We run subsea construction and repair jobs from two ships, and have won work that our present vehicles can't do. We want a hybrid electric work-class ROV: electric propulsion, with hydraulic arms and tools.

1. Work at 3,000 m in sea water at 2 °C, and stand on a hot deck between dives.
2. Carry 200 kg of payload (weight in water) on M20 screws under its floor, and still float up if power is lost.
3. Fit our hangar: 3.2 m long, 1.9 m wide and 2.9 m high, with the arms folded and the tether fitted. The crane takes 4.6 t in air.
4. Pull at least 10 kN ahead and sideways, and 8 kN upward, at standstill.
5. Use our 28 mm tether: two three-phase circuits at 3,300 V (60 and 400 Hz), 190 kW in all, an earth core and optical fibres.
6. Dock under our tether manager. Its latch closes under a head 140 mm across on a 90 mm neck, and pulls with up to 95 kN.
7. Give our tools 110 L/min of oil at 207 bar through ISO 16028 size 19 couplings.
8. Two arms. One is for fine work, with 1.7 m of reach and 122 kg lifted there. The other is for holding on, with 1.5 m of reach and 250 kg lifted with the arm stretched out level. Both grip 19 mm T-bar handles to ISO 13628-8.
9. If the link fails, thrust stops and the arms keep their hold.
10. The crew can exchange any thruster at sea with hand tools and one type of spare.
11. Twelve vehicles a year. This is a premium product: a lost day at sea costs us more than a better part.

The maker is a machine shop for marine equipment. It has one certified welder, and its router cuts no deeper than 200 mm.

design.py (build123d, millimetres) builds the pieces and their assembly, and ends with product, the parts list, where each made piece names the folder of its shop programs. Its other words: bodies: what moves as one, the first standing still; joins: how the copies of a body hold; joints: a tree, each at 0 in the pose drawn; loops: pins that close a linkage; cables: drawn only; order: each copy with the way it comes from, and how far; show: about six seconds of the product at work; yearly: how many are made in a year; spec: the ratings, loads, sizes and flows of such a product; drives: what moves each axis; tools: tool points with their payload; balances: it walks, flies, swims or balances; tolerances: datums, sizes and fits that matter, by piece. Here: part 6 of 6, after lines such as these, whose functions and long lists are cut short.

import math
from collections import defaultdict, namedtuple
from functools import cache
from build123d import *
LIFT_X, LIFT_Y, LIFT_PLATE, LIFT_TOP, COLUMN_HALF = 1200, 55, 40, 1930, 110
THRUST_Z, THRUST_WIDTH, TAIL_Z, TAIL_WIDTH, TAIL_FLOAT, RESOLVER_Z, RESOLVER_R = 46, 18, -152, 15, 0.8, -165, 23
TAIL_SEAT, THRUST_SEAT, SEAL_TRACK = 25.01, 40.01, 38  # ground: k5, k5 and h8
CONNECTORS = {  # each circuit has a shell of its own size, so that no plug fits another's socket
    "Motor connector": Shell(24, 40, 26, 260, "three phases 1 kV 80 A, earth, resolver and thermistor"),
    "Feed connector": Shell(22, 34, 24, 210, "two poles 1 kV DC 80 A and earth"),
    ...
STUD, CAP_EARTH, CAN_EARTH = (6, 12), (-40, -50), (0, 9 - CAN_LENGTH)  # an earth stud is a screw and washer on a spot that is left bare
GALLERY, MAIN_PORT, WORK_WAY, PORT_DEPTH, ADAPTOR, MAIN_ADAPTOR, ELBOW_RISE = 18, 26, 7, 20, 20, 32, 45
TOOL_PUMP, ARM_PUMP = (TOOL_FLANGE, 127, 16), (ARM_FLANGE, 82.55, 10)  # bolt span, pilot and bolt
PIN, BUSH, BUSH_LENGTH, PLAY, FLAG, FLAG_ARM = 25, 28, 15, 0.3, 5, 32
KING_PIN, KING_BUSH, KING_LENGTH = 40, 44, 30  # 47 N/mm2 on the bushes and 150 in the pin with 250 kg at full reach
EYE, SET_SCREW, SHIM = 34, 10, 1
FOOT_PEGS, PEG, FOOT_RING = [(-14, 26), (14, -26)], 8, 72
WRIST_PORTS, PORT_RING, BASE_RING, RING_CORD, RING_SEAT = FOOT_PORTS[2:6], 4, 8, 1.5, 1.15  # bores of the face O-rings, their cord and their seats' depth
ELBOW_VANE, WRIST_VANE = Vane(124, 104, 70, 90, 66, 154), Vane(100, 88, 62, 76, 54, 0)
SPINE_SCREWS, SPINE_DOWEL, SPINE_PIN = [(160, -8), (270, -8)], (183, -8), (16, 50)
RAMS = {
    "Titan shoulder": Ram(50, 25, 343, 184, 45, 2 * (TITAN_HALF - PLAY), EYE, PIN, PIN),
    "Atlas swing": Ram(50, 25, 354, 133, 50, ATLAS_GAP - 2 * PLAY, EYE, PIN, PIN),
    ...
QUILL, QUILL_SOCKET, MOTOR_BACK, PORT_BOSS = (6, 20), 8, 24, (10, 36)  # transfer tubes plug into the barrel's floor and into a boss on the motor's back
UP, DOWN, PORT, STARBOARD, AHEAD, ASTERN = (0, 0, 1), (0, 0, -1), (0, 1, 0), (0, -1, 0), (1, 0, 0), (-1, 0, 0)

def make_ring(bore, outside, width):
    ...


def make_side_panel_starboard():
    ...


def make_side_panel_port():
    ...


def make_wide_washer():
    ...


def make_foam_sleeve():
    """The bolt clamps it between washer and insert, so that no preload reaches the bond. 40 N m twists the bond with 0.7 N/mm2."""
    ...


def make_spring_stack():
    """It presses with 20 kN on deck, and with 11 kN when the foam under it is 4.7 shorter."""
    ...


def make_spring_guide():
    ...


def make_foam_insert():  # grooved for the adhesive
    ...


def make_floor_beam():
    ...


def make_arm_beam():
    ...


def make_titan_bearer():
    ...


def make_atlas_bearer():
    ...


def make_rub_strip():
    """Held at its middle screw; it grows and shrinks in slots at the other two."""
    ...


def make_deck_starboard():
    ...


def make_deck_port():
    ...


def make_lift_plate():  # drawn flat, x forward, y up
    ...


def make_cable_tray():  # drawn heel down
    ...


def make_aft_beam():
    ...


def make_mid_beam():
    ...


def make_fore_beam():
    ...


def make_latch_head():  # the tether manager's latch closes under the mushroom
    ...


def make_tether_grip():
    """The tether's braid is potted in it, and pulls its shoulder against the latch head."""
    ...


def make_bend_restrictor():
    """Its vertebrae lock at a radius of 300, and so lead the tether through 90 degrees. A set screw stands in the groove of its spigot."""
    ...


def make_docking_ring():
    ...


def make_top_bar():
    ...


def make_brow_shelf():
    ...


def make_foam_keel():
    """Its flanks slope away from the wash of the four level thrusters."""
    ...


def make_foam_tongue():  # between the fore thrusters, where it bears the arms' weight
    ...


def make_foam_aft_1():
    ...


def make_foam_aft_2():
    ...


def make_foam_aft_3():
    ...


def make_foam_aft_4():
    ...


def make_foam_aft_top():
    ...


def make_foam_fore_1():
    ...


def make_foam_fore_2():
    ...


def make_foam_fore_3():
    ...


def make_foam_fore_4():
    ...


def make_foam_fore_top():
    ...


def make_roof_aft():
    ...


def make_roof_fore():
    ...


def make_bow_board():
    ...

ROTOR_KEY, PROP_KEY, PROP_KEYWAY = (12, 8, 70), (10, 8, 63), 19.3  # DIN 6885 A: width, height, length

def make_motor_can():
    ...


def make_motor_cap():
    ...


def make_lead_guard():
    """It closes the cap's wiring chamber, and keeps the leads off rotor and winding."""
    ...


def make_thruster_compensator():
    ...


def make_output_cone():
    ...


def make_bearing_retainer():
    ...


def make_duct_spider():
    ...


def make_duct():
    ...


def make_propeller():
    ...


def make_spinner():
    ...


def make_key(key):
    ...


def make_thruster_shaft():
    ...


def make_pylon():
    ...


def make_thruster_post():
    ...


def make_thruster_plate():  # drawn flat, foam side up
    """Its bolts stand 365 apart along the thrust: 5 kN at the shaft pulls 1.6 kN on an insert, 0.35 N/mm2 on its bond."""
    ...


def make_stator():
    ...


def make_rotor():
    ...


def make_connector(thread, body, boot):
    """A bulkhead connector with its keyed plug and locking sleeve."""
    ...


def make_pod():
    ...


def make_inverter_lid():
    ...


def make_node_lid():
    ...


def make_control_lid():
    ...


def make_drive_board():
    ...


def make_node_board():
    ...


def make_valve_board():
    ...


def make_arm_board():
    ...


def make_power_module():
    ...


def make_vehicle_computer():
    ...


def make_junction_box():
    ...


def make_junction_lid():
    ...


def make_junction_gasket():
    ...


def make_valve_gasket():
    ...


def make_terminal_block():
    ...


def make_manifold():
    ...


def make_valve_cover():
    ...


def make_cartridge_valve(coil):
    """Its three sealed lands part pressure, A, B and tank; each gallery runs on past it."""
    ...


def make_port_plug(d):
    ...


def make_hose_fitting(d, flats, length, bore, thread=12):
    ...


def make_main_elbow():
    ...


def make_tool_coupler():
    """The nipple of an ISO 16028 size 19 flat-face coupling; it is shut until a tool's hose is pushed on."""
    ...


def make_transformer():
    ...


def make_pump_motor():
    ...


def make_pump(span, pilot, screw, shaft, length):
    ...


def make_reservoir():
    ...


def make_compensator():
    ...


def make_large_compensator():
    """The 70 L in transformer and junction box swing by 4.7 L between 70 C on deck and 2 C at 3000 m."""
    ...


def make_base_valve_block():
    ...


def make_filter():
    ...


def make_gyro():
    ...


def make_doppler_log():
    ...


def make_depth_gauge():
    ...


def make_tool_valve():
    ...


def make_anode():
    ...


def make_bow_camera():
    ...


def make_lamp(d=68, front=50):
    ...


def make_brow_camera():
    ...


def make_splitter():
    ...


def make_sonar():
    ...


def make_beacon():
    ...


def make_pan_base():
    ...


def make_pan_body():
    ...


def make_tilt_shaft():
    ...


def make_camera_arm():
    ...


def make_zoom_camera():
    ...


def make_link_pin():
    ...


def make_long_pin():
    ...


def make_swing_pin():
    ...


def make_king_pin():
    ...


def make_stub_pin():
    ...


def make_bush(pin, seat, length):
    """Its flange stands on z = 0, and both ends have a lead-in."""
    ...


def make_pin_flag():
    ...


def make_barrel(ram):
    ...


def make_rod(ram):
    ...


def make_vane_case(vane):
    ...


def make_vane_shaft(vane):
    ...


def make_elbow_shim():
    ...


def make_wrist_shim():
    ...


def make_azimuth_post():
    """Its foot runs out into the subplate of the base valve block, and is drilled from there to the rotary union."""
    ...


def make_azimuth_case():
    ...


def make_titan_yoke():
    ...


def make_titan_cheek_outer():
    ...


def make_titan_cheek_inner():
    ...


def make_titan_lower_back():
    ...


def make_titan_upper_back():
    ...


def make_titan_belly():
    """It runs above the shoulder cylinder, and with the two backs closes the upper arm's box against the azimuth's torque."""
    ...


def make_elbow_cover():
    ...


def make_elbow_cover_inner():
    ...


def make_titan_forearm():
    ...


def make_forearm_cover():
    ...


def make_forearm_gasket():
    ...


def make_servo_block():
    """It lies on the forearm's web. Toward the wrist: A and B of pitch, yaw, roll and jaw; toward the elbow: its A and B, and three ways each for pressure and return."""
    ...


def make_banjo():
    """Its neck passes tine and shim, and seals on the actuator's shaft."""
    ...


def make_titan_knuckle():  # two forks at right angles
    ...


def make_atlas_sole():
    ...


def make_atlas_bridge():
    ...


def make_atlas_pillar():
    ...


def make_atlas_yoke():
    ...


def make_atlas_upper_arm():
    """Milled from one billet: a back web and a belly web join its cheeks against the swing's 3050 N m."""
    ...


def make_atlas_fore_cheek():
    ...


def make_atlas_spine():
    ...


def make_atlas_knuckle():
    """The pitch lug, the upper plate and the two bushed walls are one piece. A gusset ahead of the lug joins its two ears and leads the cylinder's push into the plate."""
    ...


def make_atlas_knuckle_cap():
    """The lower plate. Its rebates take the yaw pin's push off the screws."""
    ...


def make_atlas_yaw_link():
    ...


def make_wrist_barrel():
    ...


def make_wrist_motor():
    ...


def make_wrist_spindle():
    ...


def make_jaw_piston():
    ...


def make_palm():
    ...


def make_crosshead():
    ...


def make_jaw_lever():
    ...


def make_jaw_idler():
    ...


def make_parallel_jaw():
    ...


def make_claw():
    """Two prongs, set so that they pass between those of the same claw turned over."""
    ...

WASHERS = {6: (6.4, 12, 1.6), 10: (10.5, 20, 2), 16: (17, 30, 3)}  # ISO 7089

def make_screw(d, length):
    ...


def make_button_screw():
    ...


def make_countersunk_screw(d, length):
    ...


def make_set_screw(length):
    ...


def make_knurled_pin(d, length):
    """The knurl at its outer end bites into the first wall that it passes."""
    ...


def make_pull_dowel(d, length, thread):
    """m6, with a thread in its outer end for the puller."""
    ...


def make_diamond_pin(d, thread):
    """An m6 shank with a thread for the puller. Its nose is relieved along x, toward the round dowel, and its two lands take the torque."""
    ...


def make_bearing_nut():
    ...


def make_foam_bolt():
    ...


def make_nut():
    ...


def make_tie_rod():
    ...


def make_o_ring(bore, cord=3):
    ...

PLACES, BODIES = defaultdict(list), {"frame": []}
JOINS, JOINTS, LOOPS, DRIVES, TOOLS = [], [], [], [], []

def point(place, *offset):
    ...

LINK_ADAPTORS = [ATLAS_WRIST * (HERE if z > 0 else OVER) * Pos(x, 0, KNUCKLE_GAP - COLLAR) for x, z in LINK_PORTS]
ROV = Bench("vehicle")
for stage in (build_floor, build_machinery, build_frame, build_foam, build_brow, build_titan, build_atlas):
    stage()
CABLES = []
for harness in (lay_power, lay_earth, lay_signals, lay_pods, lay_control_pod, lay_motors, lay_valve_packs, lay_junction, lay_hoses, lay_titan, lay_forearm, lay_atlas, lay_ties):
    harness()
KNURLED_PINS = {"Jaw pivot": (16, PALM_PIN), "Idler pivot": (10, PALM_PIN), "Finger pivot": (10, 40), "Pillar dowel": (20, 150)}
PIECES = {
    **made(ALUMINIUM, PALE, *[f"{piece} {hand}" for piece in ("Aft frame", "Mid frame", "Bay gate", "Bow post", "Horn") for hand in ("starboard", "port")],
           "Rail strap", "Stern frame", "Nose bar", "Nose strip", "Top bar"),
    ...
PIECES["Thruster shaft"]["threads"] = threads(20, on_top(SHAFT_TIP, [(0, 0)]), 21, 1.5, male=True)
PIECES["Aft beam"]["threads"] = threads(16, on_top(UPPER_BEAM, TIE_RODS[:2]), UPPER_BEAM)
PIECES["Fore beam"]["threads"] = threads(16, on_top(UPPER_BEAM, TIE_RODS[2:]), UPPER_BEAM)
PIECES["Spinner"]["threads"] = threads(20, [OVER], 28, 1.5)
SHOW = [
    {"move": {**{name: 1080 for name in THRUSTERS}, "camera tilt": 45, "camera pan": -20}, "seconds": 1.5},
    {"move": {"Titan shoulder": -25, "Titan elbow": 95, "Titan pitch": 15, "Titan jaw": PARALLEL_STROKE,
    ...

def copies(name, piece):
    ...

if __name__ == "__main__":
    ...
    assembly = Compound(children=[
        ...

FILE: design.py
        *copies("Top bar", make_top_bar()),  # Top bar
        *copies("Deck starboard", make_deck_starboard()),  # Deck starboard
        *copies("Deck port", make_deck_port()),  # Deck port
        *copies("Floor beam", make_floor_beam()),  # Floor beam
        *copies("Arm beam", make_arm_beam()),  # Arm beam
        *copies("Titan bearer", make_titan_bearer()),  # Titan bearer
        *copies("Atlas bearer", make_atlas_bearer()),  # Atlas bearer
        *copies("Lift plate", make_lift_plate()),  # Lift plate
        *copies("Cable tray", make_cable_tray()),  # Cable tray
        *copies("Aft beam", make_aft_beam()),  # Aft beam
        *copies("Mid beam", make_mid_beam()),  # Mid beam
        *copies("Fore beam", make_fore_beam()),  # Fore beam
        *copies("Brow shelf", make_brow_shelf()),  # Brow shelf
        *copies("Side panel starboard", make_side_panel_starboard()),  # Side panel starboard
        *copies("Side panel port", make_side_panel_port()),  # Side panel port
        *copies("Rub strip", make_rub_strip()),  # Rub strip
        *copies("Docking ring", make_docking_ring()),  # Docking ring
        *copies("Bow board", make_bow_board()),  # Bow board
        *copies("Foam keel", make_foam_keel()),  # Foam keel
        *copies("Foam tongue", make_foam_tongue()),  # Foam tongue
        *copies("Foam aft 1", make_foam_aft_1()),  # Foam aft 1
        *copies("Foam aft 2", make_foam_aft_2()),  # Foam aft 2
        *copies("Foam aft 3", make_foam_aft_3()),  # Foam aft 3
        *copies("Foam aft 4", make_foam_aft_4()),  # Foam aft 4
        *copies("Foam aft top", make_foam_aft_top()),  # Foam aft top
        *copies("Foam fore 1", make_foam_fore_1()),  # Foam fore 1
        *copies("Foam fore 2", make_foam_fore_2()),  # Foam fore 2
        *copies("Foam fore 3", make_foam_fore_3()),  # Foam fore 3
        *copies("Foam fore 4", make_foam_fore_4()),  # Foam fore 4
        *copies("Foam fore top", make_foam_fore_top()),  # Foam fore top
        *copies("Roof aft", make_roof_aft()),  # Roof aft
        *copies("Roof fore", make_roof_fore()),  # Roof fore
        *copies("Wide washer", make_wide_washer()),  # Wide washer
        *copies("Foam insert", make_foam_insert()),  # Foam insert
        *copies("Foam sleeve", make_foam_sleeve()),  # Foam sleeve
        *copies("Spring guide", make_spring_guide()),  # Spring guide
        *copies("Spring stack", make_spring_stack()),  # Spring stack
        *copies("Latch head", make_latch_head()),  # Latch head
        *copies("Thruster shaft", make_thruster_shaft()),  # Thruster shaft
        *copies("Propeller", make_propeller()),  # Propeller
        *copies("Spinner", make_spinner()),  # Spinner
        *copies("Pin flag", make_pin_flag()),  # Pin flag
        *copies("Bearing retainer", make_bearing_retainer()),  # Bearing retainer
        *copies("Elbow shim", make_elbow_shim()),  # Elbow shim
        *copies("Wrist shim", make_wrist_shim()),  # Wrist shim
        *copies("Link pin", make_link_pin()),  # Link pin
        *copies("Long pin", make_long_pin()),  # Long pin
        *copies("Stub pin", make_stub_pin()),  # Stub pin
        *copies("Swing pin", make_swing_pin()),  # Swing pin
        *copies("King pin", make_king_pin()),  # King pin
        *copies("Crosshead", make_crosshead()),  # Crosshead
        *copies("Jaw lever", make_jaw_lever()),  # Jaw lever
        *copies("Jaw idler", make_jaw_idler()),  # Jaw idler
        *copies("Claw", make_claw()),  # Claw
        *copies("Pod", make_pod()),  # Pod
        *copies("Inverter lid", make_inverter_lid()),  # Inverter lid
        *copies("Node lid", make_node_lid()),  # Node lid
        *copies("Control lid", make_control_lid()),  # Control lid
        *copies("Motor can", make_motor_can()),  # Motor can
        *copies("Motor cap", make_motor_cap()),  # Motor cap
        *copies("Lead guard", make_lead_guard()),  # Lead guard
        *copies("Junction box", make_junction_box()),  # Junction box
        *copies("Junction lid", make_junction_lid()),  # Junction lid
        *copies("Manifold", make_manifold()),  # Manifold
        *copies("Valve cover", make_valve_cover()),  # Valve cover
        *copies("Output cone", make_output_cone()),  # Output cone
        *copies("Duct spider", make_duct_spider()),  # Duct spider
        *copies("Pylon", make_pylon()),  # Pylon
        *copies("Thruster post", make_thruster_post()),  # Thruster post
        *copies("Thruster plate", make_thruster_plate()),  # Thruster plate
        *copies("Duct", make_duct()),  # Duct
        *copies("Camera arm", make_camera_arm()),  # Camera arm
        *copies("Atlas sole", make_atlas_sole()),  # Atlas sole
        *copies("Atlas bridge", make_atlas_bridge()),  # Atlas bridge
        *copies("Atlas pillar", make_atlas_pillar()),  # Atlas pillar
        *copies("Atlas yoke", make_atlas_yoke()),  # Atlas yoke
        *copies("Atlas upper arm", make_atlas_upper_arm()),  # Atlas upper arm
        *copies("Atlas spine", make_atlas_spine()),  # Atlas spine
        *copies("Atlas fore cheek", make_atlas_fore_cheek()),  # Atlas fore cheek
        *copies("Atlas knuckle", make_atlas_knuckle()),  # Atlas knuckle
        *copies("Atlas knuckle cap", make_atlas_knuckle_cap()),  # Atlas knuckle cap
        *copies("Atlas yaw link", make_atlas_yaw_link()),  # Atlas yaw link
        *copies("Titan yoke", make_titan_yoke()),  # Titan yoke
        *copies("Titan cheek outer", make_titan_cheek_outer()),  # Titan cheek outer
        *copies("Titan cheek inner", make_titan_cheek_inner()),  # Titan cheek inner
        *copies("Titan lower back", make_titan_lower_back()),  # Titan lower back
        *copies("Titan upper back", make_titan_upper_back()),  # Titan upper back
        *copies("Titan belly", make_titan_belly()),  # Titan belly
        *copies("Elbow cover", make_elbow_cover()),  # Elbow cover
        *copies("Elbow cover inner", make_elbow_cover_inner()),  # Elbow cover inner
        *copies("Titan forearm", make_titan_forearm()),  # Titan forearm
        *copies("Forearm cover", make_forearm_cover()),  # Forearm cover
        *copies("Titan knuckle", make_titan_knuckle()),  # Titan knuckle
        *copies("Wrist barrel", make_wrist_barrel()),  # Wrist barrel
        *copies("Palm", make_palm()),  # Palm
        *copies("Parallel jaw", make_parallel_jaw()),  # Parallel jaw
        *copies("Junction gasket", make_junction_gasket()),  # Junction gasket
        *copies("Valve gasket", make_valve_gasket()),  # Valve gasket
        *copies("Forearm gasket", make_forearm_gasket()),  # Forearm gasket
        *copies("Drive board", make_drive_board()),  # Drive board
        *copies("Node board", make_node_board()),  # Node board
        *copies("Valve board", make_valve_board()),  # Valve board
        *copies("Arm board", make_arm_board()),  # Arm board
        *copies("Stator", make_stator()),  # Stator
        *copies("Rotor", make_rotor()),  # Rotor
        *copies("Resolver stator", make_ring(30, 45.95, 12)),  # Resolver stator
        *copies("Resolver rotor", make_ring(17.05, 29, 12)),  # Resolver rotor
        *copies("Thrust bearing inner", make_ring(40, 56, THRUST_WIDTH)),  # Thrust bearing inner
        *copies("Thrust bearing outer", make_ring(56.04, 80, THRUST_WIDTH)),  # Thrust bearing outer
        *copies("Tail bearing inner", make_ring(25, 33.6, TAIL_WIDTH)),  # Tail bearing inner
        *copies("Tail bearing outer", make_ring(33.7, 52, TAIL_WIDTH)),  # Tail bearing outer
        *copies("Bearing nut", make_bearing_nut()),  # Bearing nut
        *copies("Shaft seal", make_ring(SEAL_TRACK - 0.2, 52.2, 10)),  # Shaft seal
        *copies("Rotor key", make_key(ROTOR_KEY)),  # Rotor key
        *copies("Propeller key", make_key(PROP_KEY)),  # Propeller key
        *copies("Cone O-ring", make_o_ring(185)),  # Cone O-ring
        *copies("Cap O-ring", make_o_ring(175)),  # Cap O-ring
        *copies("Pod O-ring", make_o_ring(135)),  # Pod O-ring
        *copies("Foot O-ring", make_o_ring(FOOT_RING, 2)),  # Foot O-ring
        *copies("Wrist O-ring", make_o_ring(89)),  # Wrist O-ring
        *copies("Port O-ring", make_o_ring(PORT_RING, RING_CORD)),  # Port O-ring
        *copies("Base O-ring", make_o_ring(BASE_RING, RING_CORD)),  # Base O-ring
        *copies("Connector", make_connector(*CONNECTORS["Connector"][:3])),  # Connector
        *copies("Motor connector", make_connector(*CONNECTORS["Motor connector"][:3])),  # Motor connector
        *copies("Feed connector", make_connector(*CONNECTORS["Feed connector"][:3])),  # Feed connector
        *copies("Trunk connector", make_connector(*CONNECTORS["Trunk connector"][:3])),  # Trunk connector
        *copies("Fibre connector", make_connector(*CONNECTORS["Fibre connector"][:3])),  # Fibre connector
        *copies("Video connector", make_connector(*CONNECTORS["Video connector"][:3])),  # Video connector
        *copies("Mains connector", make_connector(24, 46, 36)),  # Mains connector
        *copies("Tether grip", make_tether_grip()),  # Tether grip
        *copies("Bend restrictor", make_bend_restrictor()),  # Bend restrictor
        *copies("Thruster compensator", make_thruster_compensator()),  # Thruster compensator
        *copies("Power module", make_power_module()),  # Power module
        *copies("Vehicle computer", make_vehicle_computer()),  # Vehicle computer
        *copies("Terminal block", make_terminal_block()),  # Terminal block
        *copies("Transformer", make_transformer()),  # Transformer
        *copies("Pump motor", make_pump_motor()),  # Pump motor
        *copies("Tool pump", make_pump(*TOOL_PUMP, 32, 280)),  # Tool pump
        *copies("Arm pump", make_pump(*ARM_PUMP, 19, 190)),  # Arm pump
        *copies("Reservoir", make_reservoir()),  # Reservoir
        *copies("Compensator", make_compensator()),  # Compensator
        *copies("Large compensator", make_large_compensator()),  # Large compensator
        *copies("Filter", make_filter()),  # Filter
        *copies("Tool valve", make_tool_valve()),  # Tool valve
        *copies("Valve", make_cartridge_valve(34)),  # Valve
        *copies("Large valve", make_cartridge_valve(38)),  # Large valve
        *copies("Hose fitting", make_hose_fitting(16, 22, 30, 9)),  # Hose fitting
        *copies("Small fitting", make_hose_fitting(12, 17, ADAPTOR, WORK_WAY)),  # Small fitting
        *copies("Port plug", make_port_plug(16)),  # Port plug
        *copies("Small plug", make_port_plug(12)),  # Small plug
        *copies("Main fitting", make_hose_fitting(MAIN_PORT, 32, MAIN_ADAPTOR, 10)),  # Main fitting
        *copies("Main elbow", make_main_elbow()),  # Main elbow
        *copies("Main plug", make_port_plug(MAIN_PORT)),  # Main plug
        *copies("Tool coupler", make_tool_coupler()),  # Tool coupler
        *copies("Wrist fitting", make_hose_fitting(10, 14, ADAPTOR, 4, 8)),  # Wrist fitting
        *copies("Banjo", make_banjo()),  # Banjo
        *copies("Wrist penetrator", make_banjo()),  # Wrist penetrator
        *copies("Transfer tube", make_ring(3, QUILL[0] - 0.04, QUILL[1])),  # Transfer tube
        *copies("Gyro", make_gyro()),  # Gyro
        *copies("Doppler log", make_doppler_log()),  # Doppler log
        *copies("Depth gauge", make_depth_gauge()),  # Depth gauge
        *copies("Bow camera", make_bow_camera()),  # Bow camera
        *copies("Zoom camera", make_zoom_camera()),  # Zoom camera
        *copies("Lamp", make_lamp()),  # Lamp
        *copies("Brow camera", make_brow_camera()),  # Brow camera
        *copies("Splitter", make_splitter()),  # Splitter
        *copies("Sonar", make_sonar()),  # Sonar
        *copies("Beacon", make_beacon()),  # Beacon
        *copies("Anode", make_anode()),  # Anode
        *copies("Pan base", make_pan_base()),  # Pan base
        *copies("Pan body", make_pan_body()),  # Pan body
        *copies("Tilt shaft", make_tilt_shaft()),  # Tilt shaft
        *copies("Azimuth post", make_azimuth_post()),  # Azimuth post
        *copies("Azimuth case", make_azimuth_case()),  # Azimuth case
        *copies("Elbow actuator case", make_vane_case(ELBOW_VANE)),  # Elbow actuator case
        *copies("Elbow actuator shaft", make_vane_shaft(ELBOW_VANE)),  # Elbow actuator shaft
        *copies("Wrist actuator case", make_vane_case(WRIST_VANE)),  # Wrist actuator case
        *copies("Wrist actuator shaft", make_vane_shaft(WRIST_VANE)),  # Wrist actuator shaft
        *copies("Servo valve block", make_servo_block()),  # Servo valve block
        *copies("Base valve block", make_base_valve_block()),  # Base valve block
        *copies("Wrist motor", make_wrist_motor()),  # Wrist motor
        *copies("Wrist spindle", make_wrist_spindle()),  # Wrist spindle
        *copies("Jaw piston", make_jaw_piston()),  # Jaw piston
        *copies("Titan shoulder barrel", make_barrel(RAMS["Titan shoulder"])),  # Titan shoulder barrel
        *copies("Titan shoulder rod", make_rod(RAMS["Titan shoulder"])),  # Titan shoulder rod
        *copies("Atlas swing barrel", make_barrel(RAMS["Atlas swing"])),  # Atlas swing barrel
        *copies("Atlas swing rod", make_rod(RAMS["Atlas swing"])),  # Atlas swing rod
        *copies("Atlas shoulder barrel", make_barrel(RAMS["Atlas shoulder"])),  # Atlas shoulder barrel
        *copies("Atlas shoulder rod", make_rod(RAMS["Atlas shoulder"])),  # Atlas shoulder rod
        *copies("Atlas elbow barrel", make_barrel(RAMS["Atlas elbow"])),  # Atlas elbow barrel
        *copies("Atlas elbow rod", make_rod(RAMS["Atlas elbow"])),  # Atlas elbow rod
        *copies("Atlas pitch barrel", make_barrel(RAMS["Atlas pitch"])),  # Atlas pitch barrel
        *copies("Atlas pitch rod", make_rod(RAMS["Atlas pitch"])),  # Atlas pitch rod
        *copies("Atlas yaw barrel", make_barrel(RAMS["Atlas yaw"])),  # Atlas yaw barrel
        *copies("Atlas yaw rod", make_rod(RAMS["Atlas yaw"])),  # Atlas yaw rod
        *copies("Bush", make_bush(PIN, BUSH, BUSH_LENGTH)),  # Bush
        *copies("King bush", make_bush(KING_PIN, KING_BUSH, KING_LENGTH)),  # King bush

        *copies("Jaw pivot", make_knurled_pin(*KNURLED_PINS["Jaw pivot"])),  # Jaw pivot
        *copies("Idler pivot", make_knurled_pin(*KNURLED_PINS["Idler pivot"])),  # Idler pivot
        *copies("Finger pivot", make_knurled_pin(*KNURLED_PINS["Finger pivot"])),  # Finger pivot
        *copies("Flange dowel", make_pull_dowel(10, 24, 6)),  # Flange dowel
        *copies("Diamond pin", make_diamond_pin(10, 6)),  # Diamond pin
        *copies("Spine dowel", make_pull_dowel(*SPINE_PIN, 8)),  # Spine dowel
        *copies("Pillar dowel", make_knurled_pin(*KNURLED_PINS["Pillar dowel"])),  # Pillar dowel
        *copies("Set screw M6x10", make_set_screw(SET_SCREW)),  # Set screw M6x10
        *copies("Set screw M6x20", make_set_screw(20)),  # Set screw M6x20
        *copies("Screw M16x120", make_screw(16, 120)),  # Screw M16x120
        *copies("Screw M12x40", make_screw(12, 40)),  # Screw M12x40
        *copies("Screw M10x30", make_screw(10, 30)),  # Screw M10x30
        *copies("Screw M16x45", make_screw(16, 45)),  # Screw M16x45
        *copies("Screw M10x40", make_screw(10, 40)),  # Screw M10x40
        *copies("Screw M8x35", make_screw(8, 35)),  # Screw M8x35
        *copies("Screw M10x20", make_screw(10, 20)),  # Screw M10x20
        *copies("Screw M5x16", make_screw(5, 16)),  # Screw M5x16
        *copies("Screw M3x8", make_screw(3, 8)),  # Screw M3x8
        *copies("Screw M6x12", make_screw(*STUD)),  # Screw M6x12
        *copies("Screw M8x55", make_screw(8, 55)),  # Screw M8x55
        *copies("Screw M8x120", make_screw(8, 120)),  # Screw M8x120
        *copies("Screw M10x140", make_screw(10, 140)),  # Screw M10x140
        *copies("Screw M8x30", make_screw(8, 30)),  # Screw M8x30
        *copies("Screw M8x65", make_screw(8, 65)),  # Screw M8x65
        *copies("Screw M10x50", make_screw(10, 50)),  # Screw M10x50
        *copies("Screw M10x80", make_screw(10, 80)),  # Screw M10x80
        *copies("Screw M10x120", make_screw(10, 120)),  # Screw M10x120
        *copies("Screw M12x35", make_screw(12, 35)),  # Screw M12x35
        *copies("Screw M12x50", make_screw(12, 50)),  # Screw M12x50
        *copies("Screw M10x45", make_screw(10, 45)),  # Screw M10x45
        *copies("Screw M16x70", make_screw(16, 70)),  # Screw M16x70
        *copies("Screw M16x100", make_screw(16, 100)),  # Screw M16x100
        *copies("Screw M10x90", make_screw(10, 90)),  # Screw M10x90
        *copies("Screw M10x35", make_screw(10, 35)),  # Screw M10x35
        *copies("Screw M8x20", make_screw(8, 20)),  # Screw M8x20
        *copies("Dowel 25x100", make_ring(0, 25, 100)),  # Dowel 25x100
        *copies("Screw M8x14", make_screw(8, 14)),  # Screw M8x14
        *copies("Screw M10x25", make_screw(10, 25)),  # Screw M10x25
        *copies("Screw M12x90", make_screw(12, 90)),  # Screw M12x90
        *copies("Screw M12x55", make_screw(12, 55)),  # Screw M12x55
        *copies("Screw M16x80", make_screw(16, 80)),  # Screw M16x80
        *copies("Dowel 25x80", make_ring(0, 25, 80)),  # Dowel 25x80
        *copies("Screw M16x160", make_screw(16, 160)),  # Screw M16x160
        *copies("Dowel 16x45", make_ring(0, 16, 45)),  # Dowel 16x45
        *copies("Dowel 25x90", make_ring(0, 25, 90)),  # Dowel 25x90
        *copies("Dowel 16x90", make_ring(0, 16, 90)),  # Dowel 16x90
        *copies("Dowel 20x55", make_ring(0, 20, 55)),  # Dowel 20x55
        *copies("Washer M6", make_ring(*WASHERS[6])),  # Washer M6
        *copies("Washer M10", make_ring(*WASHERS[10])),  # Washer M10
        *copies("Washer M16", make_ring(*WASHERS[16])),  # Washer M16
        *copies("Deck screw", make_countersunk_screw(10, 35)),  # Deck screw
        *copies("Horn screw", make_countersunk_screw(12, 35)),  # Horn screw
        *copies("Cover screw", make_button_screw()),  # Cover screw
        *copies("Foam bolt", make_foam_bolt()),  # Foam bolt
        *copies("Tie rod", make_tie_rod()),  # Tie rod
        *copies("Tie rod nut", make_nut()),  # Tie rod nut
    ])

product = {
    "name": "Hybrid electric work-class ROV",
    "yearly": 12,
    "pieces": PIECES, "bodies": BODIES, "joins": JOINS, "joints": JOINTS, "loops": LOOPS, "drives": DRIVES, "tools": TOOLS,
    "cables": CABLES, "order": ROV.steps, "show": SHOW, "balances": True,
    # Screwed together for reaming, and kept as numbered sets
    "tolerances": {"together": [["Atlas knuckle", "Atlas knuckle cap"], ["Atlas sole", "Atlas pillar"], ["Atlas pillar", "Atlas bridge"], ["Atlas sole", "Atlas bridge"]]},
    # With its syntactic foam and its cables it weighs 4110 kg and displaces 4365 kg of sea water: the difference is payload, or trim lead in its place
    "spec": {"size": [2900, 1700, None], "grams": 4100000, "volts": 3300, "watts": 190000,
             "flows": [{"of": "oil", "bar": 207, "in": point(LINK_ADAPTORS[1], 0, 0, ADAPTOR - 2), "out": point(PLACES["Wrist barrel"][1], *WRIST_PORTS[1], MOTOR_BACK - 2), "bore": 3}],
             "loads": [{"on": "Latch head-1", "newtons": 95000, "way": list(UP), "at": [LIFT_X, 0, LIFT_TOP + 120]}]},  # docking load of 9700 kg
}
